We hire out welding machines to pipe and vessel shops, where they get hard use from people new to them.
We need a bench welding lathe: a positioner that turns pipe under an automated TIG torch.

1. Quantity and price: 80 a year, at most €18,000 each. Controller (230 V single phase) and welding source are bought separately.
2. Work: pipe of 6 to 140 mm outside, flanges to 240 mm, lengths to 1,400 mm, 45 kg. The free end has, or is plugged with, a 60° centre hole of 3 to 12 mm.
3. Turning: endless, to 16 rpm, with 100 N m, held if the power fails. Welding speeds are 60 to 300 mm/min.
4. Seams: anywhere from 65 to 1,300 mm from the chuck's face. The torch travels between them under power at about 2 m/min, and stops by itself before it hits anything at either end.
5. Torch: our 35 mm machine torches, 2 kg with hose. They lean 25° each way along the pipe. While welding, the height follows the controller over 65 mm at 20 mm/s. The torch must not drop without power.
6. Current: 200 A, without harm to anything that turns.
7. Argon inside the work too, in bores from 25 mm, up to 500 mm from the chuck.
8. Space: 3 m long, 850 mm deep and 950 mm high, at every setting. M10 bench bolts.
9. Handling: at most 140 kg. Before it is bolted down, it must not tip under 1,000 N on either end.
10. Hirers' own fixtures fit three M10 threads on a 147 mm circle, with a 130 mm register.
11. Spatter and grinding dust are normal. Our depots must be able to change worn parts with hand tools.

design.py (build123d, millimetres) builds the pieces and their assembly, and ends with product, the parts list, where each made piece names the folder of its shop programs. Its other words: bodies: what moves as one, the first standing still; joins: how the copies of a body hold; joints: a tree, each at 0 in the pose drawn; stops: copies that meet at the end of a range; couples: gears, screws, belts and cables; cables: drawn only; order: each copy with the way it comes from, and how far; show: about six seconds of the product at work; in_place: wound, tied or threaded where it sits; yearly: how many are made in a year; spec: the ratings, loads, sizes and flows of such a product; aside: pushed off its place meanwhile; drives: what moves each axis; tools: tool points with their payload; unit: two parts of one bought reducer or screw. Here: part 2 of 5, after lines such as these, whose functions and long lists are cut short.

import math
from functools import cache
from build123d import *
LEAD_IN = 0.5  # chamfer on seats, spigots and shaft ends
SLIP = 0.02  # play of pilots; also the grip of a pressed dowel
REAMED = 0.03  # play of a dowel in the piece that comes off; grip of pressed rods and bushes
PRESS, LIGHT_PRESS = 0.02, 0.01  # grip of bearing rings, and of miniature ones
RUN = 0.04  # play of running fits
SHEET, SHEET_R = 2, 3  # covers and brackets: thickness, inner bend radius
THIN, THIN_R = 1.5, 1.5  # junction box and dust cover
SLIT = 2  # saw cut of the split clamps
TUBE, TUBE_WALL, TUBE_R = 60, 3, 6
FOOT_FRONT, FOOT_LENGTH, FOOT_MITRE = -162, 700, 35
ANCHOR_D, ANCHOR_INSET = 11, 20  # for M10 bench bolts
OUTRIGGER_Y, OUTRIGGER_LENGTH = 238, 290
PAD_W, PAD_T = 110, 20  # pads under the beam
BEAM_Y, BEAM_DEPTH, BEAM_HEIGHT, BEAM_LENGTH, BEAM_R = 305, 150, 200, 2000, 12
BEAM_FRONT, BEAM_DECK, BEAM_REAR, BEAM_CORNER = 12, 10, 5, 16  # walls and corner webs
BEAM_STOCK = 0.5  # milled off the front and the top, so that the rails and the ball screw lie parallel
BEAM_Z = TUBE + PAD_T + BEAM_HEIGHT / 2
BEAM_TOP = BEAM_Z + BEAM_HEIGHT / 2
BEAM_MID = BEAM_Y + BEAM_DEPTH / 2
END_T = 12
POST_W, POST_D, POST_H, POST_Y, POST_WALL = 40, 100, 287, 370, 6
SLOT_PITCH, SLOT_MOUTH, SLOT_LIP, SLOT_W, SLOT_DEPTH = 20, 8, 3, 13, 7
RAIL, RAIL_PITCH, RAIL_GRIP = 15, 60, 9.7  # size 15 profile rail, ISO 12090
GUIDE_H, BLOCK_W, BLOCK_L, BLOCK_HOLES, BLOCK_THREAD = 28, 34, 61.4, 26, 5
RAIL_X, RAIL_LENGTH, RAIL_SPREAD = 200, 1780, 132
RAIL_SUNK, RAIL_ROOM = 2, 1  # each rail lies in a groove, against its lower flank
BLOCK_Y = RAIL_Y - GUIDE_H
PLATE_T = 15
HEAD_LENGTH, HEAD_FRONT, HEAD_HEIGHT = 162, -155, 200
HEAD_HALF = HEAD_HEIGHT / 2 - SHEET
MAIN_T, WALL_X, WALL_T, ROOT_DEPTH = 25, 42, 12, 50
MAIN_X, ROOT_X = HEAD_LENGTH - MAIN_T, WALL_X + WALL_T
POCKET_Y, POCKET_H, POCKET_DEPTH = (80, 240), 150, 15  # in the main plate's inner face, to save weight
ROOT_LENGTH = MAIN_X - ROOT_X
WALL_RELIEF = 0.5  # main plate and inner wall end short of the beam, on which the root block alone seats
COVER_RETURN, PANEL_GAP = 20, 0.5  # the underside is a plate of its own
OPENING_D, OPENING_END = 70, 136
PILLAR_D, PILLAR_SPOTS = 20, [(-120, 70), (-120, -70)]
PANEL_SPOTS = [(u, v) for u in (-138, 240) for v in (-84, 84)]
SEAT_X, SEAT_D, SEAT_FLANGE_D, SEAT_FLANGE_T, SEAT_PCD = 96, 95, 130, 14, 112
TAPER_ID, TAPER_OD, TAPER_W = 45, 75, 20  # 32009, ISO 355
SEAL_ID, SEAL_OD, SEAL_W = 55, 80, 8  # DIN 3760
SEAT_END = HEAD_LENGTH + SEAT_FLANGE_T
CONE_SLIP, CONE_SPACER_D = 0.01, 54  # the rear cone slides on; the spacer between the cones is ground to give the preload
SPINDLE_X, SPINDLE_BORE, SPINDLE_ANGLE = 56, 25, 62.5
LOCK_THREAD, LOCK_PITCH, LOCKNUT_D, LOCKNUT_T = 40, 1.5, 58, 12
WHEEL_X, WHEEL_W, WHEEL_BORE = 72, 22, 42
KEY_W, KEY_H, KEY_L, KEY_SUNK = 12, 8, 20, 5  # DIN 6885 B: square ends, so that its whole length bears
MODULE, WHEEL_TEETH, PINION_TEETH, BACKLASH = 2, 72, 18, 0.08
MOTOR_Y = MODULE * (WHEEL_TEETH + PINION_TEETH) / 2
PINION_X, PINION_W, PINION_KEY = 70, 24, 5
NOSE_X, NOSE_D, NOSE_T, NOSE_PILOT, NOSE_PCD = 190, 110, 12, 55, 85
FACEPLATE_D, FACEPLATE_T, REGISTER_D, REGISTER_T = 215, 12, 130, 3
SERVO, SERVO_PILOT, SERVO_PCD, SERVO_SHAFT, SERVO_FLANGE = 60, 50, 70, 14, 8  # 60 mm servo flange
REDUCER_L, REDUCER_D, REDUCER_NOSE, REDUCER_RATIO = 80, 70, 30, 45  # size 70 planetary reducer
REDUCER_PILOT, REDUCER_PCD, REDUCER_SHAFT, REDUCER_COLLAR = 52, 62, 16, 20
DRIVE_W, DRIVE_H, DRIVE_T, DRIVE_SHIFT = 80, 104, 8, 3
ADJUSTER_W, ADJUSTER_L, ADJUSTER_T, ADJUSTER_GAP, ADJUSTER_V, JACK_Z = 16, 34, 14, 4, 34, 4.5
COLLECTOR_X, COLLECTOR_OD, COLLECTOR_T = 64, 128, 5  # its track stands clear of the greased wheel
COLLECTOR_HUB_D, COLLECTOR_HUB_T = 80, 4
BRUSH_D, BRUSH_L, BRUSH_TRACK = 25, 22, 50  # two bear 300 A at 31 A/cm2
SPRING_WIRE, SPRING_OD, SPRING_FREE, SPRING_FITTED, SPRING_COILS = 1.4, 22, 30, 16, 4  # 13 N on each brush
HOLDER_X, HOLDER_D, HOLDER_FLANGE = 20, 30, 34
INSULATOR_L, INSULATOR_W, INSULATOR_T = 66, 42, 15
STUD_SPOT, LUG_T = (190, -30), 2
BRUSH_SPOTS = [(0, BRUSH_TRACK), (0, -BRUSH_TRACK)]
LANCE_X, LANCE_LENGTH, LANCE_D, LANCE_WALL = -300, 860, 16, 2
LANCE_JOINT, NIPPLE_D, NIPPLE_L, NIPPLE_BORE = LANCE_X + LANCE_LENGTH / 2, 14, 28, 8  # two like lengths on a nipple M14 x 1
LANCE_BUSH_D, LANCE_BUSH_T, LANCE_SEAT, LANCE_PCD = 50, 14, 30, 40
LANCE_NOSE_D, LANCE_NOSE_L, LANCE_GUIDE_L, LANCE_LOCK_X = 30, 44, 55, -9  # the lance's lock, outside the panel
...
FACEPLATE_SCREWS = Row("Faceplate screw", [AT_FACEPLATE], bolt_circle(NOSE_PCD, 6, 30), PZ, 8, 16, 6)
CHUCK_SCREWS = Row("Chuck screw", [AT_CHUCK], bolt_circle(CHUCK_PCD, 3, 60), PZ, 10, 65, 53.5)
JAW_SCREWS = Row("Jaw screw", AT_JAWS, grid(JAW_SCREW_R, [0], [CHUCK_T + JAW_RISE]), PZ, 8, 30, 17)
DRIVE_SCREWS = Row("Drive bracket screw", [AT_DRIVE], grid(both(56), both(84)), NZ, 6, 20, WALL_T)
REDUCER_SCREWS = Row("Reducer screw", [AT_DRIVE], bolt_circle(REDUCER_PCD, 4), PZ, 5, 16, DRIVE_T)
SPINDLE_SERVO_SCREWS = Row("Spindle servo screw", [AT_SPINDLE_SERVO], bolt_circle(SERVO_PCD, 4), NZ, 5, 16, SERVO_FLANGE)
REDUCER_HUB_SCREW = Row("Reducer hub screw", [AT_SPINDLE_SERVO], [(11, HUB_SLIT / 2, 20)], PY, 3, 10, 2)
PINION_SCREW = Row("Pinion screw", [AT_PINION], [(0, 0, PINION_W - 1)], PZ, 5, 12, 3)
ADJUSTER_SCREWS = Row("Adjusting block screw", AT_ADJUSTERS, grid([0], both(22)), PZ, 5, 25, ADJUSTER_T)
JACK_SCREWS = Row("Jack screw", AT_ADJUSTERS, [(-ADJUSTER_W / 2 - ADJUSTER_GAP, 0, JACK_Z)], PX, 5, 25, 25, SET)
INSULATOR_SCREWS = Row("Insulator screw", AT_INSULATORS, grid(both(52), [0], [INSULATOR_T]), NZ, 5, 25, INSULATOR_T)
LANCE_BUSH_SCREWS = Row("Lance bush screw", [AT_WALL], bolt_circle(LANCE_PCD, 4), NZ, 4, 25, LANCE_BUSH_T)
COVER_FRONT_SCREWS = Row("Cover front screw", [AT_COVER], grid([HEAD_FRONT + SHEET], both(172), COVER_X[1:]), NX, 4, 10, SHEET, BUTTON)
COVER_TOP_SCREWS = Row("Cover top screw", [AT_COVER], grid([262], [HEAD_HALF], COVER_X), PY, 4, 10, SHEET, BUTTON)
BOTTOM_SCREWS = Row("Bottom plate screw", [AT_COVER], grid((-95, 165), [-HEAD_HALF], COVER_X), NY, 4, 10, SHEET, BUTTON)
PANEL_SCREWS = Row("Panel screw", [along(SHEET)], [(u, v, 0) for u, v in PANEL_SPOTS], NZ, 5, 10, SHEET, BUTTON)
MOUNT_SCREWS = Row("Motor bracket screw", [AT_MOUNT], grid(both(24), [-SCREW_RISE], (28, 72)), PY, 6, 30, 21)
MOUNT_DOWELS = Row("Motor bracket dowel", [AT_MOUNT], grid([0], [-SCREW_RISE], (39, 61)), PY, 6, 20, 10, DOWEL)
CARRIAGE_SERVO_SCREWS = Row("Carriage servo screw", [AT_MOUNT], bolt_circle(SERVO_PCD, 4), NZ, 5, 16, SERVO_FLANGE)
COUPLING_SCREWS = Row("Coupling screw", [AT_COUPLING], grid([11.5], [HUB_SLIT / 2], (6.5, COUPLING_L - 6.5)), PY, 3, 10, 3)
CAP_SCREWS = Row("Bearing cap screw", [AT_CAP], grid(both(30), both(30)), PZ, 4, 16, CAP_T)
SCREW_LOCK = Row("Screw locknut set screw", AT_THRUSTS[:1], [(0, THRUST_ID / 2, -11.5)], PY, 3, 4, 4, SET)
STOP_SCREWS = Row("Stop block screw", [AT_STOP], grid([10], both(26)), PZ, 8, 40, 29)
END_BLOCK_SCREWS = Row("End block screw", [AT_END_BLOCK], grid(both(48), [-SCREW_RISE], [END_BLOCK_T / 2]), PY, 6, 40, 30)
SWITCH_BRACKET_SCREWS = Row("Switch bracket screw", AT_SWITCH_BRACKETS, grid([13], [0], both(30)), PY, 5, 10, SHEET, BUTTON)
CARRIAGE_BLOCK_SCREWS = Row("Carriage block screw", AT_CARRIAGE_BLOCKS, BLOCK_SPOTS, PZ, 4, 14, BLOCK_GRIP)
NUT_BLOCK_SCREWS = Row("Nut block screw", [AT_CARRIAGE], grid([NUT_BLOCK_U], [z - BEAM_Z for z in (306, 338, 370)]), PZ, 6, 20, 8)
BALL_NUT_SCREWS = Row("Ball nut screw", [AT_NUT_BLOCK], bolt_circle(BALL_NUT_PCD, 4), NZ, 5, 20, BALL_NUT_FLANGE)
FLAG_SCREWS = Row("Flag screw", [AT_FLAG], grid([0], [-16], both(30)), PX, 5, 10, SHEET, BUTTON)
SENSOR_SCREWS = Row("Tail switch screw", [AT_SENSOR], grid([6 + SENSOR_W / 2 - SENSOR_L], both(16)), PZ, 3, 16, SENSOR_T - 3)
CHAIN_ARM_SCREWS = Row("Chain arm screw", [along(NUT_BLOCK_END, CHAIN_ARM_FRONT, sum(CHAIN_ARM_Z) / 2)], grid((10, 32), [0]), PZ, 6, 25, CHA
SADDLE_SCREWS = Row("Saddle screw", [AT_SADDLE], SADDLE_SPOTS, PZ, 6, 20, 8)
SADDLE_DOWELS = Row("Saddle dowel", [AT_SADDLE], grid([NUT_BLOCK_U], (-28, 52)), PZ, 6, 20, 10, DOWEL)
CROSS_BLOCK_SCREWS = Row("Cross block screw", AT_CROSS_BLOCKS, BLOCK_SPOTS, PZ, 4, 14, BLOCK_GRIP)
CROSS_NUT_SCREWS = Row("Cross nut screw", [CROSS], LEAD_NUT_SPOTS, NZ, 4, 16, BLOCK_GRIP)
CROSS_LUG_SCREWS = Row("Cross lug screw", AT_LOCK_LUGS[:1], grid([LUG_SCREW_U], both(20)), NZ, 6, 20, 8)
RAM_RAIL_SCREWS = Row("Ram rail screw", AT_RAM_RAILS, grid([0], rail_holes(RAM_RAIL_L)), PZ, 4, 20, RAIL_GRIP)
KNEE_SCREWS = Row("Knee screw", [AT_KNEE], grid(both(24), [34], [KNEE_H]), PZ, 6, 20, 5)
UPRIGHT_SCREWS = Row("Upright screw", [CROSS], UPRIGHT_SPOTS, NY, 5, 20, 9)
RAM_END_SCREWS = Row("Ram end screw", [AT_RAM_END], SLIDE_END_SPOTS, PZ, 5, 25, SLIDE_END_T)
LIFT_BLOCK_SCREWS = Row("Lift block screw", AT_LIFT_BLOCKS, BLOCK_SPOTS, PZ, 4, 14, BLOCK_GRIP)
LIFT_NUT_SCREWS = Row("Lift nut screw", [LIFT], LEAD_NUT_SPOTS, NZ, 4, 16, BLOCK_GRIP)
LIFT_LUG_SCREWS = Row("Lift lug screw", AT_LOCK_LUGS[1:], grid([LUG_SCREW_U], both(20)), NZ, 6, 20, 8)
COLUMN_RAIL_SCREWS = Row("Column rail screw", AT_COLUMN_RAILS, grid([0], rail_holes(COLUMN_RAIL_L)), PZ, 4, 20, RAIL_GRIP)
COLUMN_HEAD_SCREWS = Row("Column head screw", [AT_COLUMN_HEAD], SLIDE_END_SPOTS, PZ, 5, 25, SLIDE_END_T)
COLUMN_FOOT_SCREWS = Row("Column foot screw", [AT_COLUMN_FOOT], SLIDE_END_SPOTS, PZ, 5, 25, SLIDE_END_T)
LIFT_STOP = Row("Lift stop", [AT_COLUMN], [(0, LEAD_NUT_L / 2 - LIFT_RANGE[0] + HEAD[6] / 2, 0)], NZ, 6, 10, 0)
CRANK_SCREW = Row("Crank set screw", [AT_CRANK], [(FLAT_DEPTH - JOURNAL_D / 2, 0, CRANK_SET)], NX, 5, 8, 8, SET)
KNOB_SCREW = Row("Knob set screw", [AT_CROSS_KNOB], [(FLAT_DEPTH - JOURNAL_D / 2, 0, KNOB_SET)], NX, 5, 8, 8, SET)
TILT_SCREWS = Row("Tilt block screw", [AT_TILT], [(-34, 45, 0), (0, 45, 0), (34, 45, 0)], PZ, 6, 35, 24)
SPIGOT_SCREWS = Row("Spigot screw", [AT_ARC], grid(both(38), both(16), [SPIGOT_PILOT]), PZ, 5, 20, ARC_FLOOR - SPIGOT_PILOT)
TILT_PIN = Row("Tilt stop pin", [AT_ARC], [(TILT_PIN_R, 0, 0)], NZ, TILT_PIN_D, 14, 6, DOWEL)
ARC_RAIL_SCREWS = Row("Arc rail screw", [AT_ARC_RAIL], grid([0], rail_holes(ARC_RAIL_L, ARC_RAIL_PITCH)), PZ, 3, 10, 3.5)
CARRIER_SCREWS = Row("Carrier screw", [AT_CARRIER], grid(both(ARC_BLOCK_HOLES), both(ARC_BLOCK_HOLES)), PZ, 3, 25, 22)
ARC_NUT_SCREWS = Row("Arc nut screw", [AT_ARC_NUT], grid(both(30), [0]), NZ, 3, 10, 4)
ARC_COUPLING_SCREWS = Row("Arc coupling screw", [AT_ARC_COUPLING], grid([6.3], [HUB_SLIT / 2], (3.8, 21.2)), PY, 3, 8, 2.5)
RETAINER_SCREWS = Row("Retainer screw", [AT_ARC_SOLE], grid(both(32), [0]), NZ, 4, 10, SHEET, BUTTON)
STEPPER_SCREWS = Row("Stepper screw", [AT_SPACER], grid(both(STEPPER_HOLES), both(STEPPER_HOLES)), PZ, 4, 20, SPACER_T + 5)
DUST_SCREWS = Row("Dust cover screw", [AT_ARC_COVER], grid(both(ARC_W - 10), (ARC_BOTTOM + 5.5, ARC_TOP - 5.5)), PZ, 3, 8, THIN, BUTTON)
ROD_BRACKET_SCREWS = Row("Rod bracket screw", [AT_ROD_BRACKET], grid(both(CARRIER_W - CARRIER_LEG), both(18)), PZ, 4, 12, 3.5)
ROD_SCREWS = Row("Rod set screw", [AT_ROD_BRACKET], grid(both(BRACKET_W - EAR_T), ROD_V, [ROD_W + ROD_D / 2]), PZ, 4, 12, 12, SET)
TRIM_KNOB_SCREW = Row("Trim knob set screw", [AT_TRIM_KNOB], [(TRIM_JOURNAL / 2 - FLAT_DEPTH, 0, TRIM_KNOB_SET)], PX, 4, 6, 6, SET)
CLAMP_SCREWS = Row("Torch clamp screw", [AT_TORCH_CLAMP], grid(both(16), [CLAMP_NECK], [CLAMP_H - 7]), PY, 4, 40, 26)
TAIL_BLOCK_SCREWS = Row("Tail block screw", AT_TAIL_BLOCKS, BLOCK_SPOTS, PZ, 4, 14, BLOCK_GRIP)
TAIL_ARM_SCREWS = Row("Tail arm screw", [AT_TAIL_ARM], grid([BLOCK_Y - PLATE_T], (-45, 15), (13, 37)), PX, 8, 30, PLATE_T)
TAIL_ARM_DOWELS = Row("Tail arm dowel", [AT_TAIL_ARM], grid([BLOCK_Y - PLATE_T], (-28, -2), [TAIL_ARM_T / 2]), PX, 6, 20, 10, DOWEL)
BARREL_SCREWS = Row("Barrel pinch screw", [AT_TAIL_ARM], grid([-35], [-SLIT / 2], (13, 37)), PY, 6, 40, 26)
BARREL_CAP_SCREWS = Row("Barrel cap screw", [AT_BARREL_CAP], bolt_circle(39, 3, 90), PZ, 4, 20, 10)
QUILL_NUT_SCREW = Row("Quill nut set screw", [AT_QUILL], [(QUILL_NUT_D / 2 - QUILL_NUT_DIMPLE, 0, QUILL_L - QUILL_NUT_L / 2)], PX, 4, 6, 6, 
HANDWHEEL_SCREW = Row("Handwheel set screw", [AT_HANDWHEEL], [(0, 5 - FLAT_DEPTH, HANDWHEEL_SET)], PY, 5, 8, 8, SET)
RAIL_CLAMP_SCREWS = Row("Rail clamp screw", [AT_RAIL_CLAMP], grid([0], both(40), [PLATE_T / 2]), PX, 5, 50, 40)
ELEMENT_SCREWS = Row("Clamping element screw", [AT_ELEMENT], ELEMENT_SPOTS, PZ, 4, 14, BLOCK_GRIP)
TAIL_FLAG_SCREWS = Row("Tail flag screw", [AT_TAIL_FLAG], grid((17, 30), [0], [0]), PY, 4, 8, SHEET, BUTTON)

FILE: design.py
GAS_SCREWS = Row("Gas panel screw", [AT_GAS], grid([0], [20], (75, 215)), NX, 5, 8, SHEET)
METER_SCREWS = Row("Flowmeter screw", AT_METERS, grid([0], METER_SCREW_V), NZ, 4, 10, SHEET)
VALVE_SCREWS = Row("Valve screw", [AT_VALVE], grid([0], both(40)), NZ, 4, 10, SHEET)
BOARD_SCREWS = Row("Board screw", [AT_BOARD], [(u, v, 0) for u, v in BOARD_HOLES], PZ, 3, 6, BOARD_T)
LID_SCREWS = Row("Lid screw", [AT_LID], [(u, v, 0) for u, v in LID_SPOTS], PZ, 5, 10, THIN, BUTTON)
RAM_HOSE_SCREWS = Row("Ram hose bracket screw", [AT_HOSE_BRACKET], grid([20], [0], both(30)), PY, 5, 10, SHEET)
TRAY_SCREWS = Row("Chain tray screw", [AT_TRAY], grid([0], [TRAY_SCREW_Z - TRAY_Z], (70, TRAY_L / 2, TRAY_L - 70)), PX, 5, 8, SHEET)
FIXED_END_SCREWS = Row("Fixed end screw", AT_CHAIN_ENDS[:1], grid(both(CHAIN_HOLES), [-CHAIN_H / 2]), PY, 5, 45, CHAIN_H)
MOVING_END_SCREWS = Row("Moving end screw", AT_CHAIN_ENDS[1:], grid(both(CHAIN_HOLES), [CHAIN_H / 2]), NY, 5, 45, CHAIN_H)
TORCH_SOCKET_SCREWS = Row("Torch socket screw", [AT_TORCH_SOCKET], grid(both(90), [0]), PZ, 5, 12, 6)
CLIP_SCREWS = Row("Cable clip screw", AT_CLIPS, [(0, CLIP_SCREW_V, 0)], PZ, 5, 8, SHEET)
CARRIAGE_CLIP_SCREWS = Row("Carriage clip screw", AT_CARRIAGE_CLIPS, [(0, CLIP_SCREW_V, 0)], PZ, 5, 8, SHEET)
EARTH_SCREW = Row("Earth screw", AT_EARTH_TAGS[:1], [(0, 0, -THIN)], PZ, 5, 10, THIN + 1.6)
BARREL_LUG_SCREW = Row("Barrel lug screw", AT_BOND_LUGS[:1], [(0, 0, 0)], PZ, 6, 10, LUG_T)
BEAM_LUG_SCREW = Row("Beam lug screw", AT_BOND_LUGS[1:], [(0, 0, 0)], PZ, 6, 12, LUG_T)

# ---------------------------------------------------------------- features


def slab(us, vs, ws, mode=Mode.ADD):
    """A block between two values on each axis."""
    with Locations((us[0], vs[0], ws[0])):
        Box(us[1] - us[0], vs[1] - vs[0], ws[1] - ws[0], align=Align.MIN, mode=mode)


def plate(us, vs, ws, corner, mode=Mode.ADD):
    """A block with rounded upright corners."""
    with BuildSketch(Plane.XY.offset(ws[0])) as outline:
        with Locations((sum(us) / 2, sum(vs) / 2)):
            RectangleRounded(us[1] - us[0], vs[1] - vs[0], corner)
    extrude(outline.sketch, ws[1] - ws[0], mode=mode)


def bore(spots, way, d, depth, mode=CUT):
    with Locations(*[aim(spot, way) for spot in spots]):
        Cylinder(d / 2, depth, align=BASE, mode=mode)


def boss(spots, way, d, height):
    bore(spots, way, d, height, Mode.ADD)


def seat(spots, way, d, depth):
    """A fitted bore with its lead-in."""
    bore(spots, way, d, depth)
    with Locations(*[aim(spot, way) for spot in spots]):
        Cone(d / 2 + LEAD_IN, d / 2, LEAD_IN, align=BASE, mode=CUT)


def blind_thread(spots, way, d, depth):
    """A thread, and its tap drill three pitches deeper."""
    bore(spots, way, d, depth)
    bore(spots, way, round(d - PITCH[d], 1), depth + 3 * PITCH[d])


def clear(row, at, thick=None):
    """The row's holes in the piece that it holds down, counterbored where that is thicker than the grip."""
    thick = thick or row.grip
    with Locations(*row.seen_from(at)):
        Cylinder((row.d + REAMED if row.kind == DOWEL else CLEARANCE[row.d]) / 2, thick, align=BASE, mode=CUT)
        if row.kind == SUNK:
            with Locations((0, 0, thick - 0.62 * row.d)):
                Cone(row.d / 2, 1.12 * row.d, 0.62 * row.d, align=BASE, mode=CUT)
        elif row.kind != DOWEL and thick > row.grip:
            with Locations((0, 0, row.grip)):
                Cylinder(COUNTERBORE[row.d] / 2, thick - row.grip, align=BASE, mode=CUT)


def thread_depth(row):
    return math.ceil(row.length - row.grip + 1.5 * PITCH[row.d])


def tap(row, at, wall=None):
    """The row's threads, or its reamed holes, in the piece that it goes into: through a wall, or blind."""
    with Locations(*[place * FLIP for place in row.seen_from(at)]):
        if row.kind == DOWEL:
            bore([(0, 0, 0)], PZ, row.d - SLIP, wall or row.length - row.grip + 1)
        elif wall:
            bore([(0, 0, 0)], PZ, row.d, wall)
        else:
            blind_thread([(0, 0, 0)], PZ, row.d, thread_depth(row))


def tap_above(row, at):
    """The thread of a set screw, from the shaft that it bears on outward."""
    with Locations(*row.seen_from(at)):
        bore([(0, 0, -1)], PZ, row.d, row.length + 6)


def slots(row, at, thick, play, way):
    """Slots in place of the row's holes, with play along way."""
    for place in row.seen_from(at):
        normal = (place * Pos(0, 0, 1)).position - place.position
        with BuildSketch(Plane(place.position, x_dir=way, z_dir=normal)) as slot:
            SlotCenterToCenter(play, CLEARANCE[row.d])
        extrude(slot.sketch, thick, mode=CUT)


def revolved(points, mode=Mode.ADD):
    """A half section of (radius, z) points, turned about z."""
    with BuildSketch(Plane.XZ) as section:
        Polygon(*points, align=None)
    revolve(section.sketch, Axis.Z, mode=mode)


class Turned:
    """A turned shape from z = start: steps of (diameter, length), or (diameter, length, end diameter) for a taper, outside and inside."""

    def __init__(self, outside, inside=(), start=0, lead_in=LEAD_IN):
        self.outside, self.inside, self.start, self.lead_in = list(outside), list(inside), start, lead_in
        self.end = start + sum(step[1] for step in outside)

    def side(self, steps):
        z, points = self.start, []
        for d, length, *taper in steps:
            points += [(d / 2, z), ((taper[0] if taper else d) / 2, z + length)]
            z += length
        return points or [(0, self.start), (0, self.end)]

    def points(self):
        """The half section, with every outside corner chamfered."""
        ring = [Vector(p) for p in self.side(self.outside) + self.side(self.inside)[::-1]]
        ring = [p for p, before in zip(ring, ring[-1:] + ring) if (p - before).length > 1e-6]
        section = []
        for before, p, after in zip(ring[-1:] + ring, ring, ring[1:] + ring[:1]):
            come, go = p - before, after - p
            if p.X > 0 and come.normalized().cross(go.normalized()).Z > 0.9 and min(come.length, go.length) >= 2.5 * self.lead_in > 0:
                section += [p - come.normalized() * self.lead_in, p + go.normalized() * self.lead_in]
            else:
                section.append(p)
        return [(p.X, p.Y) for p in section]

    def build(self):
        revolved(self.points())


def folded(path, thick, radius, span, plane=Plane.XY):
    """Sheet bent along its middle line, from span[0] to span[1] across."""
    with BuildSketch(plane.offset(span[0])) as section:
        with BuildLine():
            FilletPolyline(*path, radius=radius + thick / 2)
        trace(line_width=thick)
    extrude(section.sketch, span[1] - span[0], dir=plane.z_dir)


def pan(width, height, rim):
    """Thin sheet on z = 0 with four walls folded to the height rim; they meet at their inner edges, for a corner weld."""
    relief = THIN + THIN_R + 0.5
    walls = sorted((relief if rim > 0 else THIN - relief, rim))
    for plane, across, length in ((Plane.XZ, width, height), (Plane.YZ, height, width)):
        side = across / 2 - THIN / 2
        folded([(-side, rim), (-side, THIN / 2), (side, THIN / 2), (side, rim)], THIN, THIN_R, both(length - 2 * relief), plane)
    for u in both(width - THIN):
        slab((u - THIN / 2, u + THIN / 2), both(height - 2 * (THIN + CORNER_GAP)), walls)
    for v in both(height - THIN):
        slab(both(width - 2 * (THIN + CORNER_GAP)), (v - THIN / 2, v + THIN / 2), walls)


def hexagon(flats, ws, mode=Mode.ADD):
    with BuildSketch(Plane.XY.offset(ws[0])) as outline:
        RegularPolygon(flats / 2, 6, major_radius=False)
    extrude(outline.sketch, ws[1] - ws[0], mode=mode)


def gear_outline(teeth):
    """Involute teeth of 20 degrees, the first on x."""
    pressure, pitch_r = math.radians(20), MODULE * teeth / 2
    base_r, root_r, tip_r = pitch_r * math.cos(pressure), pitch_r - 1.25 * MODULE, pitch_r + MODULE

    def flank(r, tooth, side):
        roll = math.acos(min(base_r / r, 1))
        half = (math.pi * MODULE / 2 - BACKLASH) / (2 * pitch_r) + math.tan(pressure) - pressure - math.tan(roll) + roll
        return Vector(r, 0).rotate(Axis.Z, 360 * tooth / teeth + side * math.degrees(half))

    foot_r = max(base_r, root_r)
    with BuildSketch() as outline:
        with BuildLine():
            for k in range(teeth):
                for side in (-1, 1):
                    ThreePointArc(*[flank(r, k, side) for r in (foot_r, (foot_r + tip_r) / 2, tip_r)])
                    if root_r < foot_r:
                        Line(flank(root_r, k, side), flank(foot_r, k, side))
                Line(flank(tip_r, k, -1), flank(tip_r, k, 1))
                Line(flank(root_r, k, 1), flank(root_r, k + 1, -1))
        make_face()
    return outline.sketch


ORIGIN = [(0, 0, 0)]

# ---------------------------------------------------------------- base and beam


def tube_section(plane):
    with BuildSketch(plane) as section:
        RectangleRounded(TUBE, TUBE, TUBE_R)
        RectangleRounded(TUBE - 2 * TUBE_WALL, TUBE - 2 * TUBE_WALL, TUBE_R - TUBE_WALL, mode=CUT)
    return section.sketch


def make_foot():
    slope, low, high = TUBE * math.tan(math.radians(FOOT_MITRE)), *both(TUBE)
    front, back = both(FOOT_LENGTH)
    with BuildPart() as foot:
        extrude(tube_section(Plane.XZ), FOOT_LENGTH / 2, both=True)
        with BuildSketch(Plane.YZ):
            Polygon((front, low), (back, low), (back - slope, high), (front + slope, high), align=None)
        extrude(amount=TUBE, both=True, mode=Mode.INTERSECT)
        bore(grid([0], both(FOOT_LENGTH - 2 * ANCHOR_INSET), [low]), PZ, ANCHOR_D, TUBE_WALL)
    return foot.part


def make_outrigger():
    with BuildPart() as outrigger:
        extrude(tube_section(Plane.XY), OUTRIGGER_LENGTH)
    return outrigger.part


def make_beam_pad():
    with BuildPart() as pad:
        plate(both(PAD_W), both(BEAM_DEPTH - 2 * BEAM_R), (0, PAD_T), 8)
        clear(PAD_SCREWS, AT_PADS[0])
    return pad.part


def beam_section():
    """The extrusion, with its milling stock on the front and the top."""
    with BuildSketch() as section:
        with Locations((-BEAM_STOCK / 2, BEAM_STOCK / 2)):
            RectangleRounded(BEAM_DEPTH + BEAM_STOCK, BEAM_HEIGHT + BEAM_STOCK, BEAM_R)
        with BuildSketch(mode=CUT) as hollow:
            with Locations(((BEAM_FRONT - BEAM_REAR) / 2, 0)):
                Rectangle(BEAM_DEPTH - BEAM_FRONT - BEAM_REAR, BEAM_HEIGHT - 2 * BEAM_DECK)
            chamfer(hollow.vertices(), BEAM_CORNER)
            fillet(hollow.vertices(), 3)
    return section.sketch


RAIL_GROOVES = [(v - RAIL / 2, v + RAIL / 2 + RAIL_ROOM) for v in both(RAIL_SPREAD)]


def make_beam():
    with BuildPart() as beam:
        extrude(beam_section(), BEAM_LENGTH)
        slab((-BEAM_DEPTH, -BEAM_DEPTH / 2), both(2 * BEAM_HEIGHT), (0, BEAM_LENGTH), CUT)
        slab(both(2 * BEAM_DEPTH), (BEAM_HEIGHT / 2, BEAM_HEIGHT), (0, BEAM_LENGTH), CUT)
        for groove in RAIL_GROOVES:
            slab((-BEAM_DEPTH, RAIL_SUNK - BEAM_DEPTH / 2), groove, (0, BEAM_LENGTH), CUT)
        for row in (RAIL_SCREWS, RAIL_STOP, STOP_SCREWS, ROOT_BOLTS, ROOT_DOWELS):
            tap(row, AT_BEAM, BEAM_FRONT)
        for row in (PAD_SCREWS, MOUNT_SCREWS, MOUNT_DOWELS, END_BLOCK_SCREWS, SWITCH_BRACKET_SCREWS, BEAM_LUG_SCREW):
            tap(row, AT_BEAM, BEAM_DECK)
        for row in (EARTH_SCREW, TRAY_SCREWS, TORCH_SOCKET_SCREWS, CLIP_SCREWS):
            tap(row, AT_BEAM, BEAM_REAR)
        bore([(AT_BEAM.inverse() * AT_BOX * Pos(spot)).position for spot in LID_SPOTS], NX, 5, BEAM_REAR)
        for row in (LEFT_END_SCREWS, RIGHT_END_SCREWS):
            tap(row, AT_BEAM)
    return beam.part


def make_beam_end():
    with BuildPart() as end:
        plate(both(BEAM_DEPTH), both(BEAM_HEIGHT), (0, END_T), BEAM_R)
        clear(LEFT_END_SCREWS, AT_BEAM_ENDS[0], END_T)
        tap(POST_SCREWS, AT_BEAM_ENDS[0], END_T)
    return end.part


def post_section():
    hollow = POST_D / 2 - SLOT_DEPTH - 4 - POST_WALL
    with BuildSketch() as section:
        Rectangle(POST_W, POST_D)
        with GridLocations(SLOT_PITCH, POST_D - SLOT_LIP, 2, 2):
            Rectangle(SLOT_MOUTH, SLOT_LIP, mode=CUT)
        with GridLocations(SLOT_PITCH, POST_D - SLOT_LIP - SLOT_DEPTH, 2, 2):
            Rectangle(SLOT_W, SLOT_DEPTH - SLOT_LIP, mode=CUT)
        with GridLocations(0, hollow + 2 * POST_WALL, 1, 2):
            Rectangle(POST_W - 2 * POST_WALL, hollow, mode=CUT)
        fillet(section.vertices(), 0.8)
    return section.sketch


def make_post():
    with BuildPart() as post:
        extrude(post_section(), POST_H)
        clear(POST_SCREWS, AT_POST)
        tap(GAS_SCREWS, AT_POST, POST_WALL)
    return post.part


# ---------------------------------------------------------------- headstock


def make_root_block():
    with BuildPart() as root:
        slab((-ROOT_DEPTH, 0), both(2 * HEAD_HALF), (0, ROOT_LENGTH))
        for row in (ROOT_BOLTS, ROOT_DOWELS):
            clear(row, AT_ROOT, ROOT_DEPTH)
        for row in (MAIN_SCREWS, MAIN_DOWELS, WALL_SCREWS, WALL_DOWELS):
            tap(row, AT_ROOT)
    return root.part


def head_wall(thick):
    plate((HEAD_FRONT + SHEET, BEAM_Y - WALL_RELIEF), both(2 * HEAD_HALF), (0, thick), SHEET_R + 1)


def make_main_plate():
    with BuildPart() as main:
        head_wall(MAIN_T)
        seat([(0, 0, MAIN_T)], NZ, SEAT_D, MAIN_T)
        plate(POCKET_Y, both(POCKET_H), (0, POCKET_DEPTH), 10, CUT)
        for row in (MAIN_SCREWS, MAIN_DOWELS, SEAT_SCREWS):
            clear(row, AT_MAIN, MAIN_T)
        for row in (COVER_FRONT_SCREWS, COVER_TOP_SCREWS, BOTTOM_SCREWS):
            tap(row, AT_MAIN)
    return main.part


def make_inner_wall():
    with BuildPart() as wall:
        head_wall(WALL_T)
        seat(ORIGIN, PZ, LANCE_SEAT, WALL_T)
        bore([(MOTOR_Y, 0, 0)], PZ, REDUCER_D + 2 * DRIVE_SHIFT, WALL_T)
        bore([(u, v, 0) for u, v in (*BRUSH_SPOTS, STUD_SPOT)], PZ, HOLDER_FLANGE + 4, WALL_T)
        bore([(u, v, 0) for u, v in PANEL_SPOTS], PZ, 5, WALL_T)
        slots(DRIVE_SCREWS, AT_WALL, WALL_T, DRIVE_SHIFT, PX)
        for row in (WALL_SCREWS, WALL_DOWELS):
            clear(row, AT_WALL)
        for row in (ADJUSTER_SCREWS, INSULATOR_SCREWS, LANCE_BUSH_SCREWS):
            tap(row, AT_WALL, WALL_T)
        for row in (COVER_TOP_SCREWS, BOTTOM_SCREWS):
            tap(row, AT_WALL)
    return wall.part


PILLAR = Turned([(PILLAR_D, ROOT_LENGTH)])


def make_pillar():
    with BuildPart() as pillar:
        PILLAR.build()
        for row in (MAIN_SCREWS, WALL_SCREWS):
            tap(row, AT_PILLARS[0])
    return pillar.part


def make_cover():
    front, top = HEAD_FRONT + SHEET / 2, HEAD_HEIGHT / 2 - SHEET / 2
    with BuildPart() as cover:
        folded([(BEAM_Y - 1, top), (front, top), (front, -top), (HEAD_FRONT + COVER_RETURN, -top)], SHEET, SHEET_R, (0, HEAD_LENGTH))
        for row in (COVER_FRONT_SCREWS, COVER_TOP_SCREWS):
            clear(row, AT_COVER)
    return cover.part


def make_bottom_plate():
    with BuildPart() as bottom:
        plate((0, HEAD_LENGTH), (HEAD_FRONT + COVER_RETURN + PANEL_GAP, BEAM_Y - 1), (0, SHEET), 1)
        clear(BOTTOM_SCREWS, AT_BOTTOM)
    return bottom.part


def make_rear_panel():
    with BuildPart() as panel:
        plate((HEAD_FRONT + SHEET + PANEL_GAP, BEAM_Y - 1), both(2 * (HEAD_HALF - PANEL_GAP)), (0, SHEET), SHEET_R)
        with BuildSketch() as opening:
            Rectangle(OPENING_END, OPENING_D, align=(Align.MIN, Align.CENTER))
            fillet(opening.vertices().group_by(Axis.X)[-1], 5)
            Circle(OPENING_D / 2)
        extrude(amount=SHEET, mode=CUT)
        bore([(*STUD_SPOT, 0)], PZ, HOLDER_D, SHEET)  # round the return stud
        clear(PANEL_SCREWS, AT_COVER)
    return panel.part


SEAT_MIDDLE = SEAT_END - SEAT_X - 2 * (SEAL_W + 1 + TAPER_W)
BEARING_SEAT = Turned(
    [(SEAT_D - 1, MAIN_X - SEAT_X), (SEAT_D - SLIP, MAIN_T), (SEAT_FLANGE_D, SEAT_FLANGE_T)],
    [(SEAL_OD, SEAL_W + 1), (TAPER_OD - PRESS, TAPER_W), (TAPER_OD - 7, SEAT_MIDDLE), (TAPER_OD - PRESS, TAPER_W), (SEAL_OD, SEAL_W + 1)],
)


def make_bearing_seat():
    with BuildPart() as housing:
        BEARING_SEAT.build()
        tap(SEAT_SCREWS, AT_SEAT, SEAT_FLANGE_T)
    return housing.part


RELIEF_W, JOURNAL_X, SHOULDER_X = 3, WHEEL_X + WHEEL_W + 2, SEAT_END - SEAL_W - 1
WHEEL_SEAT_X = WHEEL_X - COLLECTOR_HUB_T + 1
LOCK_THREAD_L = WHEEL_SEAT_X - RELIEF_W - SPINDLE_X
SPINDLE = Turned(
    [
        (LOCK_THREAD, LOCK_THREAD_L),
        (LOCK_THREAD - 2.3, RELIEF_W),
        (WHEEL_BORE - RUN, JOURNAL_X - WHEEL_SEAT_X),
        (TAPER_ID - CONE_SLIP, SHOULDER_X - TAPER_W - JOURNAL_X),
        (TAPER_ID + PRESS, TAPER_W),
        (SEAL_ID, NOSE_X - NOSE_T - SHOULDER_X),
        (NOSE_D, NOSE_T),
        (NOSE_PILOT - SLIP, 6),
    ],
    [(SPINDLE_BORE, NOSE_X + 6 - SPINDLE_X)],
)

KEY_SPOT = (WHEEL_BORE / 2 - KEY_SUNK, 0, WHEEL_X + WHEEL_W / 2 - SPINDLE_X)


def make_spindle():
    with BuildPart() as spindle:
        SPINDLE.build()
        with BuildSketch(Plane(KEY_SPOT, x_dir=PZ, z_dir=PX)):
            SlotCenterToCenter(KEY_L, KEY_W)
        extrude(amount=KEY_H, mode=CUT)
        tap(FACEPLATE_SCREWS, AT_SPINDLE, NOSE_T)
    return spindle.part


SPACER_L = SEAT_X + SEAL_W + 1 - WHEEL_X - WHEEL_W
SPINDLE_SPACER = Turned([(SEAL_ID, SPACER_L)], [(TAPER_ID + PRESS + RUN, SPACER_L)])


def make_spindle_spacer():
    with BuildPart() as spacer:
        SPINDLE_SPACER.build()
    return spacer.part


CONE_SPACER_L = SEAT_MIDDLE + 2
CONE_SPACER = Turned([(CONE_SPACER_D, CONE_SPACER_L)], [(TAPER_ID + 0.1, CONE_SPACER_L)])


def make_cone_spacer():
    with BuildPart() as spacer:
        CONE_SPACER.build()
    return spacer.part


WHEEL_KEYWAY, PINION_KEYWAY = WHEEL_BORE / 2 + 3.3, REDUCER_SHAFT / 2 + 2.3  # DIN 6885


def make_wheel():
    with BuildPart() as wheel:
        extrude(gear_outline(WHEEL_TEETH), WHEEL_W)
        seat(ORIGIN, PZ, WHEEL_BORE, WHEEL_W)
        seat([(0, 0, WHEEL_W)], NZ, WHEEL_BORE, WHEEL_W)
        slab((0, WHEEL_KEYWAY), both(KEY_W), (0, WHEEL_W), CUT)
    return wheel.part


def make_pinion():
    with BuildPart() as pinion:
        extrude(gear_outline(PINION_TEETH), PINION_W)
        seat(ORIGIN, PZ, REDUCER_SHAFT, PINION_W)
        seat([(0, 0, PINION_W)], NZ, REDUCER_SHAFT, PINION_W)
        slab((0, PINION_KEYWAY), both(PINION_KEY), (0, PINION_W), CUT)
    return pinion.part


COLLECTOR_L = WHEEL_X - COLLECTOR_X
COLLECTOR = Turned(  # the locknut, pulled tight against the cones' spacer, clamps its bare hub to the spindle
    [(COLLECTOR_OD, COLLECTOR_T), (COLLECTOR_HUB_D, COLLECTOR_L - COLLECTOR_T)],
    [(LOCKNUT_D + 2, COLLECTOR_L - COLLECTOR_HUB_T), (WHEEL_BORE, COLLECTOR_HUB_T)],
)


def make_collector():
    with BuildPart() as collector:
        COLLECTOR.build()
    return collector.part


FACEPLATE = Turned([(FACEPLATE_D, FACEPLATE_T), (REGISTER_D - SLIP, REGISTER_T)], [(NOSE_PILOT, FACEPLATE_T + REGISTER_T)])


def make_faceplate():
    with BuildPart() as faceplate:
        FACEPLATE.build()
        clear(FACEPLATE_SCREWS, AT_FACEPLATE, FACEPLATE.end)
        tap(CHUCK_SCREWS, AT_FACEPLATE, FACEPLATE_T)
    return faceplate.part


def make_drive_bracket():
    with BuildPart() as bracket:
        plate(both(DRIVE_W), both(DRIVE_H), (0, DRIVE_T), 5)
        seat(ORIGIN, PZ, REDUCER_PILOT, DRIVE_T)
        clear(REDUCER_SCREWS, AT_DRIVE)
        tap(DRIVE_SCREWS, AT_DRIVE, DRIVE_T)
    return bracket.part


def make_adjusting_block():
    with BuildPart() as block:
        plate(both(ADJUSTER_W), both(ADJUSTER_L), (0, ADJUSTER_T), 2)
        clear(ADJUSTER_SCREWS, AT_ADJUSTERS[0])
        tap_above(JACK_SCREWS, AT_ADJUSTERS[0])
    return block.part


def make_insulator():
    with BuildPart() as insulator:
        plate(both(INSULATOR_L), both(INSULATOR_W), (0, INSULATOR_T), 5)
        seat([(0, 0, INSULATOR_T)], NZ, HOLDER_D - 0.06, INSULATOR_T)  # grips a knurl
        clear(INSULATOR_SCREWS, AT_INSULATORS[0])
    return insulator.part


HOLDER_L = COLLECTOR_X - 3 - HOLDER_X
HOLDER_FLOOR = COLLECTOR_X - BRUSH_L - SPRING_FITTED - HOLDER_X
BRUSH_HOLDER = Turned(
    [(HOLDER_D, WALL_X - HOLDER_X), (HOLDER_FLANGE, HOLDER_L - WALL_X + HOLDER_X)],
    [(0, HOLDER_FLOOR), (BRUSH_D + 0.1, HOLDER_L - HOLDER_FLOOR)],
)
STUD_THREAD_L = 50
RETURN_STUD = Turned([(10, STUD_THREAD_L - RELIEF_W), (7.7, RELIEF_W), (HOLDER_D, WALL_X - HOLDER_X - LUG_T), (HOLDER_FLANGE, 4)], start=-STUD_THREAD_L)


def make_brush_holder():
    with BuildPart() as holder:
        BRUSH_HOLDER.build()
        seat(ORIGIN, PZ, CLEARANCE[6], HOLDER_FLOOR)
    return holder.part


def make_brush_spring():
    with BuildPart() as spring:
        boss(ORIGIN, PZ, SPRING_OD, SPRING_FITTED)
        bore(ORIGIN, PZ, SPRING_OD - 2 * SPRING_WIRE, SPRING_FITTED)
    return spring.part


def make_return_stud():
    with BuildPart() as stud:
        RETURN_STUD.build()
    return stud.part


LANCE_BUSH = Turned(
    [(LANCE_NOSE_D, LANCE_NOSE_L), (LANCE_BUSH_D, LANCE_BUSH_T), (LANCE_SEAT - 0.1, WALL_T)],
    [(LANCE_D + 0.1, LANCE_GUIDE_L), (LANCE_D + 1, LANCE_NOSE_L + LANCE_BUSH_T + WALL_T - LANCE_GUIDE_L)],
    start=-LANCE_NOSE_L,
)


def make_lance_bush():
    with BuildPart() as bush:
        LANCE_BUSH.build()
        bore([(0, 0, LANCE_LOCK_X - WALL_X + LANCE_BUSH_T)], NY, 6, LANCE_NOSE_D)  # for a brass insert M5
        clear(LANCE_BUSH_SCREWS, AT_LANCE_BUSH)
    return bush.part


def make_purge_lance():
    """One of the two lengths, its thread at z = 0."""
    length = LANCE_LENGTH / 2
    with BuildPart() as lance:
        boss(ORIGIN, PZ, LANCE_D, length)
        bore(ORIGIN, PZ, LANCE_D - 2 * LANCE_WALL, length)
        bore(ORIGIN, PZ, NIPPLE_D, NIPPLE_L / 2 + 1)
        seat([(0, 0, length)], NZ, DIFFUSER_SEAT, 14)
    return lance.part


LANCE_NIPPLE = Turned([(NIPPLE_D, NIPPLE_L)], [(NIPPLE_BORE, NIPPLE_L)], start=-NIPPLE_L / 2)


def make_lance_nipple():
    with BuildPart() as nipple:
        LANCE_NIPPLE.build()
    return nipple.part


# ---------------------------------------------------------------- carriage and its drive


def make_motor_bracket():
    with BuildPart() as bracket:
        slab(both(SERVO), (-SCREW_RISE, MOUNT_SIDE), (0, MOUNT_L))
        slab(both(SERVO), (-SCREW_RISE, SERVO / 2), (0, MOUNT_WALL))
        with BuildSketch(Plane.XY.offset(MOUNT_NECK)) as housing:
            with Locations((0, MOUNT_SIDE)):
                Rectangle(MOUNT_BOSS_W, MOUNT_TOP - MOUNT_SIDE, align=(Align.CENTER, Align.MIN))
            fillet(housing.vertices().group_by(Axis.Y)[-1], 7)
        extrude(amount=MOUNT_L - MOUNT_NECK)
        with BuildSketch(Plane((0, MOUNT_FLOOR, (MOUNT_WALL + MOUNT_NECK) / 2), x_dir=PX, z_dir=PY)):
            RectangleRounded(TROUGH_W, MOUNT_NECK - MOUNT_WALL, 6.5)
        extrude(amount=MOUNT_SIDE - MOUNT_FLOOR, mode=CUT)
        bore(grid(both(SERVO + FLUTE_D - 2 * FLUTE_DEPTH), [-SCREW_RISE], [(MOUNT_WALL + MOUNT_NECK) / 2]), PY, FLUTE_D, SCREW_RISE)
        seat(ORIGIN, PZ, SERVO_PILOT, 4)
        bore(ORIGIN, PZ, COUPLING_D + 4, MOUNT_WALL + 7)
        seat([(0, 0, MOUNT_L)], NZ, THRUST_OD, 3 * THRUST_W)
        bore([(0, 0, MOUNT_NECK)], PZ, 23, MOUNT_L - MOUNT_NECK)
        for row in (MOUNT_SCREWS, MOUNT_DOWELS):
            clear(row, AT_MOUNT, SCREW_RISE + MOUNT_FLOOR)
        for row in (CARRIAGE_SERVO_SCREWS, CAP_SCREWS):
            tap(row, AT_MOUNT)
    return bracket.part


def make_bearing_cap():
    with BuildPart() as cap:
        plate(both(CAP_W), both(CAP_W), (0, CAP_T), 6)
        boss(ORIGIN, NZ, THRUST_OD - RUN, THRUST_W + CAP_GAP)
        chamfer(cap.edges().group_by(Axis.Z)[0], LEAD_IN)
        bore([(0, 0, CAP_T)], NZ, 22, CAP_T + THRUST_W + CAP_GAP)
        clear(CAP_SCREWS, AT_CAP)
    return cap.part


def make_end_block():
    with BuildPart() as block:
        slab(both(SERVO), (-SCREW_RISE, END_BLOCK_SCREWS.grip - SCREW_RISE), (0, END_BLOCK_T))
        slab(both(END_BLOCK_W), (-SCREW_RISE, END_BLOCK_W / 2 + 1), (0, END_BLOCK_T))
        seat(ORIGIN, PZ, FLOAT_OD + SLIP, FLOAT_W + 2 * FLOAT_ROOM)
        bore(ORIGIN, PZ, 20, END_BLOCK_T)
        bore([(0, BUFFER_V, 0)], PZ, 5, END_BLOCK_T)
        clear(END_BLOCK_SCREWS, AT_END_BLOCK)
    return block.part


def make_stop_block():
    with BuildPart() as block:
        plate(both(STOP_L), both(STOP_H), (0, STOP_DEPTH), 2)
        blind_thread([STOP_BUFFER], NX, 5, 12)
        clear(STOP_SCREWS, AT_STOP, STOP_DEPTH)
    return block.part


def make_switch_bracket():
    riser, shelf, centre = SWITCH_RISER_Y - SWITCH_FOOT_Y, SHELF_Z - BEAM_TOP, SWITCH_Y - SWITCH_FOOT_Y
    with BuildPart() as bracket:
        path = [(0, SHEET / 2), (riser, SHEET / 2), (riser, shelf - SHEET / 2), (centre + 12, shelf - SHEET / 2)]
        folded(path, SHEET, SHEET_R, both(SWITCH_BRACKET_W))
        slots(SWITCH_BRACKET_SCREWS, AT_SWITCH_BRACKETS[0], SHEET, 12, PZ)
        bore([(centre, shelf, 0)], NY, 8.4, SHEET)
    return bracket.part


def make_carriage_plate():
    with BuildPart() as carriage:
        plate(both(CARRIAGE_W), (CARRIAGE_BOTTOM - BEAM_Z, CARRIAGE_TOP - BEAM_Z), (0, PLATE_T), 2)
        for row in (CARRIAGE_BLOCK_SCREWS, NUT_BLOCK_SCREWS):
            clear(row, AT_CARRIAGE, PLATE_T)
        for row in (SADDLE_SCREWS, SENSOR_SCREWS):
            tap(row, AT_CARRIAGE)
    return carriage.part


def make_nut_block():
    with BuildPart() as block:
        plate((BLOCK_Y - BEAM_MID, NUT_BLOCK_BACK - BEAM_MID), (NUT_BLOCK_BOTTOM - SCREW_Z, CARRIAGE_TOP - SCREW_Z), (0, NUT_BLOCK_T), 2)
        seat(ORIGIN, PZ, BALL_NUT_D + BALL_NUT_PLAY, NUT_BLOCK_T)
        for row in (NUT_BLOCK_SCREWS, BALL_NUT_SCREWS, FLAG_SCREWS, SADDLE_SCREWS, SADDLE_DOWELS, CHAIN_ARM_SCREWS, CARRIAGE_CLIP_SCREWS):
            tap(row, AT_NUT_BLOCK)
    return block.part


def make_limit_flag():
    root, blade, reach = -NUT_BLOCK_T / 2, FLAG_U - NUT_BLOCK_U, SWITCH_Y - NUT_BLOCK_BACK + 10
    with BuildPart() as flag:
        folded([(SHEET / 2, -26), (SHEET / 2, SHEET / 2), (reach, SHEET / 2)], SHEET, SHEET_R, (root, blade + FLAG_L))
        slab((0, reach), (-7, SHEET), (root, blade), CUT)
        clear(FLAG_SCREWS, AT_FLAG)
    return flag.part


# ---------------------------------------------------------------- cross slide and hand slide


def make_saddle():
    with BuildPart() as saddle:
        plate(both(CARRIAGE_W), (SADDLE_FRONT - SADDLE_Y, NUT_BLOCK_BACK - SADDLE_Y), (0, PLATE_T), 2)
        for row in (SADDLE_SCREWS, SADDLE_DOWELS, CROSS_BLOCK_SCREWS, CROSS_NUT_SCREWS, CROSS_LUG_SCREWS):
            clear(row, AT_SADDLE, PLATE_T)
    return saddle.part


def make_ram():
    with BuildPart() as ram:
        plate(both(SLIDE_W), RAM_V, (0, SLIDE_T), 1)
        clear(KNEE_SCREWS, AT_RAM, SLIDE_T)
        for row in (RAM_RAIL_SCREWS, RAM_HOSE_SCREWS):
            tap(row, AT_RAM, SLIDE_T)
        for row in (UPRIGHT_SCREWS, RAM_END_SCREWS):
            tap(row, AT_RAM)
    return ram.part


def make_knee():
    with BuildPart() as knee:
        plate(both(KNEE_W), (0, KNEE_L), (0, KNEE_H), 2)
        for row in (KNEE_SCREWS, UPRIGHT_SCREWS):
            tap(row, AT_KNEE)
    return knee.part


def make_upright():
    with BuildPart() as upright:
        plate((UPRIGHT_LEFT, CARRIAGE_W / 2), (UPRIGHT_BOTTOM - LIFT_Z, UPRIGHT_TOP - LIFT_Z), (0, PLATE_T), 2)
        for row in (UPRIGHT_SCREWS, LIFT_BLOCK_SCREWS, LIFT_NUT_SCREWS, LIFT_LUG_SCREWS):
            clear(row, AT_UPRIGHT, PLATE_T)
    return upright.part


def make_column():
    with BuildPart() as column:
        plate(both(SLIDE_W), COLUMN_V, (0, SLIDE_T), 1)
        for row in (COLUMN_RAIL_SCREWS, TILT_SCREWS, LIFT_STOP):
            tap(row, AT_COLUMN, SLIDE_T)
        for row in (COLUMN_HEAD_SCREWS, COLUMN_FOOT_SCREWS):
            tap(row, AT_COLUMN)
    return column.part


def make_slide_end():
    with BuildPart() as end:
        plate(both(SLIDE_W), (SLIDE_SCREW_W - GUIDE_H - SLIDE_T, SLIDE_SCREW_W - 0.5), (0, SLIDE_END_T), 2)
        for face, way in ((0, PZ), (SLIDE_END_T, NZ)):
            bore([(0, 0, face)], way, BUSH_FLANGE_D + 2, BUSH_FLANGE_T)
            seat([(0, 0, face + way[2] * BUSH_FLANGE_T)], way, BUSH_OD, SLIDE_END_T / 2)
        clear(RAM_END_SCREWS, AT_RAM_END)
    return end.part


def make_lock_lug():
    with BuildPart() as lug:
        slab(both(LUG_W), both(LUG_L), (0, LUG_H))
        fillet(lug.edges().filter_by(Axis.X).group_by(Axis.Z)[-1], 5)
        bore([(-LUG_W / 2, 0, LOCK_W)], PX, 6, LUG_W)
        tap(CROSS_LUG_SCREWS, AT_LOCK_LUGS[0])
    return lug.part


# ---------------------------------------------------------------- tilt, arc slide and torch holder


def make_tilt_block():
    overrun = math.degrees((TILT_SLOT_W - TILT_PIN_D) / 2 / TILT_PIN_R)
    with BuildPart() as block:
        with BuildSketch() as outline:
            Circle(TILT_R)
            Rectangle(2 * TILT_R, TILT_TOP, align=(Align.CENTER, Align.MIN))
            Rectangle(2 * TILT_LUG, 9 - TILT_PINCH, align=(Align.CENTER, Align.MAX))
            fillet(outline.vertices().group_by(Axis.Y)[-1], 5)
            fillet(outline.vertices().group_by(Axis.Y)[1], 4.5)
        extrude(amount=TILT_T)
        seat([(0, 0, TILT_T)], NZ, SPIGOT_D, TILT_T)
        seat(ORIGIN, PZ, SPIGOT_COLLAR_D, SPIGOT_COLLAR_T + 0.1)
        with BuildSketch(Plane.XY.offset(TILT_T)):
            with BuildLine(mode=Mode.PRIVATE) as swing:
                CenterArc((0, 0), TILT_PIN_R, overrun - TILT_RANGE, 2 * (TILT_RANGE - overrun))
            SlotArc(swing.edge(), TILT_SLOT_W)
        extrude(amount=-TILT_SLOT_DEPTH, mode=CUT)
        slab(both(SLIT), (2 * TILT_PINCH, 0), (0, TILT_T), CUT)
        bore([(0, TILT_PINCH, TILT_T / 2)], NX, CLEARANCE[6], TILT_LUG)
        bore([(0, TILT_PINCH, TILT_T / 2)], PX, 6, TILT_LUG)
        clear(TILT_SCREWS, AT_TILT, TILT_T)
    return block.part


TILT_SPIGOT = Turned([(SPIGOT_COLLAR_D - 1, SPIGOT_COLLAR_T - 0.05), (SPIGOT_D - RUN, TILT_T + 1 + SPIGOT_PILOT - SPIGOT_COLLAR_T)], start=0.05)


def make_tilt_spigot():
    with BuildPart() as spigot:
        TILT_SPIGOT.build()
        tap(SPIGOT_SCREWS, AT_TILT)
    return spigot.part


def make_arc_housing():
    with BuildPart() as housing:
        plate(both(ARC_W), (ARC_BOTTOM, ARC_TOP), (0, ARC_DEPTH), 2)
        plate(both(ARC_W - 2 * ARC_SIDE), ARC_POCKET, (ARC_FLOOR, ARC_DEPTH), ARC_CORNER, CUT)
        seat(ORIGIN, PZ, SPIGOT_D, SPIGOT_PILOT)
        seat([(0, ARC_TOP, ARC_SCREW_W)], NY, SPACER_PILOT, ARC_ROOF)
        seat([(0, ARC_BOTTOM, ARC_SCREW_W)], PY, ARC_BEARING_OD - LIGHT_PRESS, ARC_BEARING_W)
        bore([(0, ARC_BOTTOM, ARC_SCREW_W)], PY, 15, ARC_SOLE)
        bore(grid([ARC_W / 2], ARC_SWITCH_V, [ARC_SCREW_W + 6]), NX, 8, ARC_SIDE + 2)  # M8 x 1
        clear(SPIGOT_SCREWS, AT_ARC)
        tap(ARC_RAIL_SCREWS, AT_ARC, ARC_FLOOR)
        tap(RETAINER_SCREWS, AT_ARC, ARC_SOLE)
        tap(TILT_PIN, AT_ARC, ARC_FLOOR - 1.5)
        for row in (STEPPER_SCREWS, DUST_SCREWS):
            tap(row, AT_ARC)
    return housing.part


def make_arc_carrier():
    with BuildPart() as carrier:
        slab(both(CARRIER_W), both(CARRIER_L), (0, CARRIER_H))
        slab(both(CARRIER_W - 2 * CARRIER_LEG), both(CARRIER_L), (CARRIER_T, CARRIER_H), CUT)
        seat([(0, -CARRIER_L / 2, ARC_NUT_W)], PY, ARC_NUT_D, CARRIER_L)
        clear(CARRIER_SCREWS, AT_CARRIER, CARRIER_T)
        for row in (ARC_NUT_SCREWS, ROD_BRACKET_SCREWS):
            tap(row, AT_CARRIER)
    return carrier.part


def make_motor_spacer():
    with BuildPart() as spacer:
        plate(both(SPACER_W), both(SPACER_W), (0, SPACER_T), 5)
        boss(ORIGIN, NZ, SPACER_PILOT - RUN, 3)
        chamfer(spacer.edges().group_by(Axis.Z)[0], LEAD_IN)
        seat([(0, 0, SPACER_T)], NZ, STEPPER_PILOT, 2)
        bore([(0, 0, -3)], PZ, 25, SPACER_T + 3)
        clear(STEPPER_SCREWS, AT_SPACER, SPACER_T)
    return spacer.part


def make_bearing_retainer():
    with BuildPart() as retainer:
        plate(both(46), both(26), (-SHEET, 0), 5)
        bore(ORIGIN, NZ, 14, SHEET)
        clear(RETAINER_SCREWS, AT_ARC_SOLE)
    return retainer.part


def make_dust_cover():
    stroke = (ARC_V + ARC_RANGE[0] - CARRIER_L / 2 - 2, ARC_V + ARC_RANGE[1] + CARRIER_L / 2 + 2)
    with BuildPart() as cover:
        plate(both(ARC_W), (ARC_BOTTOM, ARC_TOP), (0, THIN), 2)
        for u in both(CARRIER_W - CARRIER_LEG):
            plate((u - CARRIER_LEG / 2 - 1, u + CARRIER_LEG / 2 + 1), stroke, (0, THIN), 1, CUT)
        clear(DUST_SCREWS, AT_ARC_COVER)
    return cover.part


def make_rod_bracket():
    with BuildPart() as bracket:
        slab(both(BRACKET_W), both(BRACKET_H), (0, BRACKET_T))
        slab(both(BRACKET_W), (min(ROD_V) - 10, max(ROD_V) + 10), (0, EAR_H))
        slab(both(BRACKET_W - 2 * EAR_T), both(BRACKET_H), (BRACKET_T, EAR_H), CUT)
        for u, way in zip(both(BRACKET_W), (PX, NX)):
            seat(grid([u], ROD_V, [ROD_W]), way, ROD_D + REAMED, EAR_T)
        bore([(-BRACKET_W / 2, TRIM_V, TRIM_W)], PX, TRIM_D + 1, EAR_T)  # the feed screw goes in here
        seat([(BRACKET_W / 2, TRIM_V, TRIM_W)], NX, TRIM_JOURNAL + REAMED, EAR_T)
        tap_above(ROD_SCREWS, AT_ROD_BRACKET)
        clear(ROD_BRACKET_SCREWS, AT_ROD_BRACKET, BRACKET_T)
    return bracket.part


def make_torch_arm():
    with BuildPart() as arm:
        slab(both(ARM_W), (ARM_BOTTOM, ARM_TOP), (0, ARM_T))
        fillet(arm.edges().filter_by(Axis.X).group_by(Axis.Z)[-1], 4)
        slab(both(ARM_W), (CLAMP_V - RUN, CLAMP_V + CLAMP_H + RUN), (ARM_T - CLAMP_SEAT, ARM_T), CUT)
        seat([(-ARM_W / 2, ROD_V[0], ARM_ROD_W)], PX, ROD_D + REAMED, ARM_W)
        bore([(-ARM_W / 2, ROD_V[1], ARM_ROD_W)], PX, ROD_D + ROD_PLAY, ARM_W)
        seat([(-ARM_W / 2, TRIM_V, ARM_TRIM_W)], PX, TRIM_NUT_D, ARM_W)
        bore([(0, ROD_V[0], ARM_ROD_W)], PY, 5, ARM_TOP)  # the thumb screw bears on the rod that fits closely
        bore([(0, ARM_TOP, ARM_ROD_W)], NY, CLEARANCE[5], 18)
        clear(CLAMP_SCREWS, AT_TORCH_ARM, ARM_T - CLAMP_SEAT)
    return arm.part


def make_torch_clamp():
    with BuildPart() as clamp:
        with BuildSketch() as outline:
            Circle(CLAMP_D / 2)
            Rectangle(ARM_W, CLAMP_NECK, align=(Align.CENTER, Align.MIN))
            Rectangle(CLAMP_LUG_W, -CLAMP_LUG_END, align=(Align.CENTER, Align.MAX))
            fillet([v for v in outline.vertices() if abs(math.hypot(v.X, v.Y) - CLAMP_D / 2) < 0.01 and v.Y], 4.5)
        extrude(amount=CLAMP_H)
        seat([(0, 0, CLAMP_H)], NZ, TORCH_D + RUN, CLAMP_H)
        slab(both(SLIT), (CLAMP_LUG_END, 0), (0, CLAMP_H), CUT)
        bore([(0, CLAMP_PINCH, CLAMP_H / 2)], PX, CLEARANCE[6], CLAMP_LUG_W / 2)
        bore([(0, CLAMP_PINCH, CLAMP_H / 2)], NX, 6, CLAMP_LUG_W / 2)
        tap(CLAMP_SCREWS, AT_TORCH_CLAMP)
    return clamp.part

# ---------------------------------------------------------------- tailstock


def make_tail_plate():
    (left, right), wing = both(TAIL_W), TAIL_W / 2 + RAIL_CLAMP_L
    bottom, step, top = (z - BEAM_Z for z in (CARRIAGE_BOTTOM, TAIL_WING_TOP, TAIL_TOP))
    with BuildPart() as tail:
        with BuildSketch() as outline:
            Polygon((left, bottom), (wing, bottom), (wing, step), (right, step), (right, top), (left, top), align=None)
            fillet(outline.vertices().group_by(Axis.Y)[1].sort_by(Axis.X)[0], 8.5)
            fillet(outline.vertices().group_by(Axis.Y)[0] + outline.vertices().group_by(Axis.Y)[-1], 2)
        extrude(amount=PLATE_T)
        plate((left - TAIL_NOTCH_W, TAIL_BUFFER[0]), [TAIL_BUFFER_V + v for v in both(TAIL_NOTCH_W)], (0, PLATE_T), 4.5, CUT)
        blind_thread([TAIL_BUFFER], PX, 5, 12)
        for row in (TAIL_BLOCK_SCREWS, TAIL_ARM_SCREWS, TAIL_ARM_DOWELS):
            clear(row, AT_TAIL, PLATE_T)
        for row in (RAIL_CLAMP_SCREWS, TAIL_FLAG_SCREWS):
            tap(row, AT_TAIL)
    return tail.part


def make_tail_flag():
    tip, blade = SENSOR_U - CARRIAGE_W / 2 - TAIL_TRIP, SENSOR_T + SENSOR_GAP + SHEET / 2
    with BuildPart() as flag:
        folded([(TAIL_FLAG_FOOT, SHEET / 2), (SHEET, SHEET / 2), (SHEET, blade), (tip, blade)], SHEET, SHEET_R, both(TAIL_FLAG_W))
        slots(TAIL_FLAG_SCREWS, AT_TAIL_FLAG, SHEET, 3, PX)
    return flag.part


def make_tail_arm():
    root, (low, high) = BLOCK_Y - PLATE_T, both(TAIL_ARM_H)
    with BuildPart() as arm:
        with BuildSketch() as outline:
            Polygon((TAIL_ARM_NOSE, low), (BARREL_D, low), (root, TAIL_ARM_ROOT), (root, high), (TAIL_ARM_NOSE, high), align=None)
            fillet(outline.vertices().group_by(Axis.X)[0], 3)
            fillet(outline.vertices().filter_by_position(Axis.X, 0, 2 * BARREL_D), 40)
        extrude(amount=TAIL_ARM_T)
        seat(ORIGIN, PZ, BARREL_D + RUN, TAIL_ARM_T)
        bore([(*TAIL_HOLE, 0)], PZ, TAIL_HOLE_D, TAIL_ARM_T)
        slab((TAIL_ARM_NOSE, 0), both(SLIT), (0, TAIL_ARM_T), CUT)
        clear(BARREL_SCREWS, AT_TAIL_ARM, high + SLIT / 2)
        tap(BARREL_SCREWS, AT_TAIL_ARM, high - SLIT / 2)
        for row in (TAIL_ARM_SCREWS, TAIL_ARM_DOWELS):
            tap(row, AT_TAIL_ARM)
    return arm.part
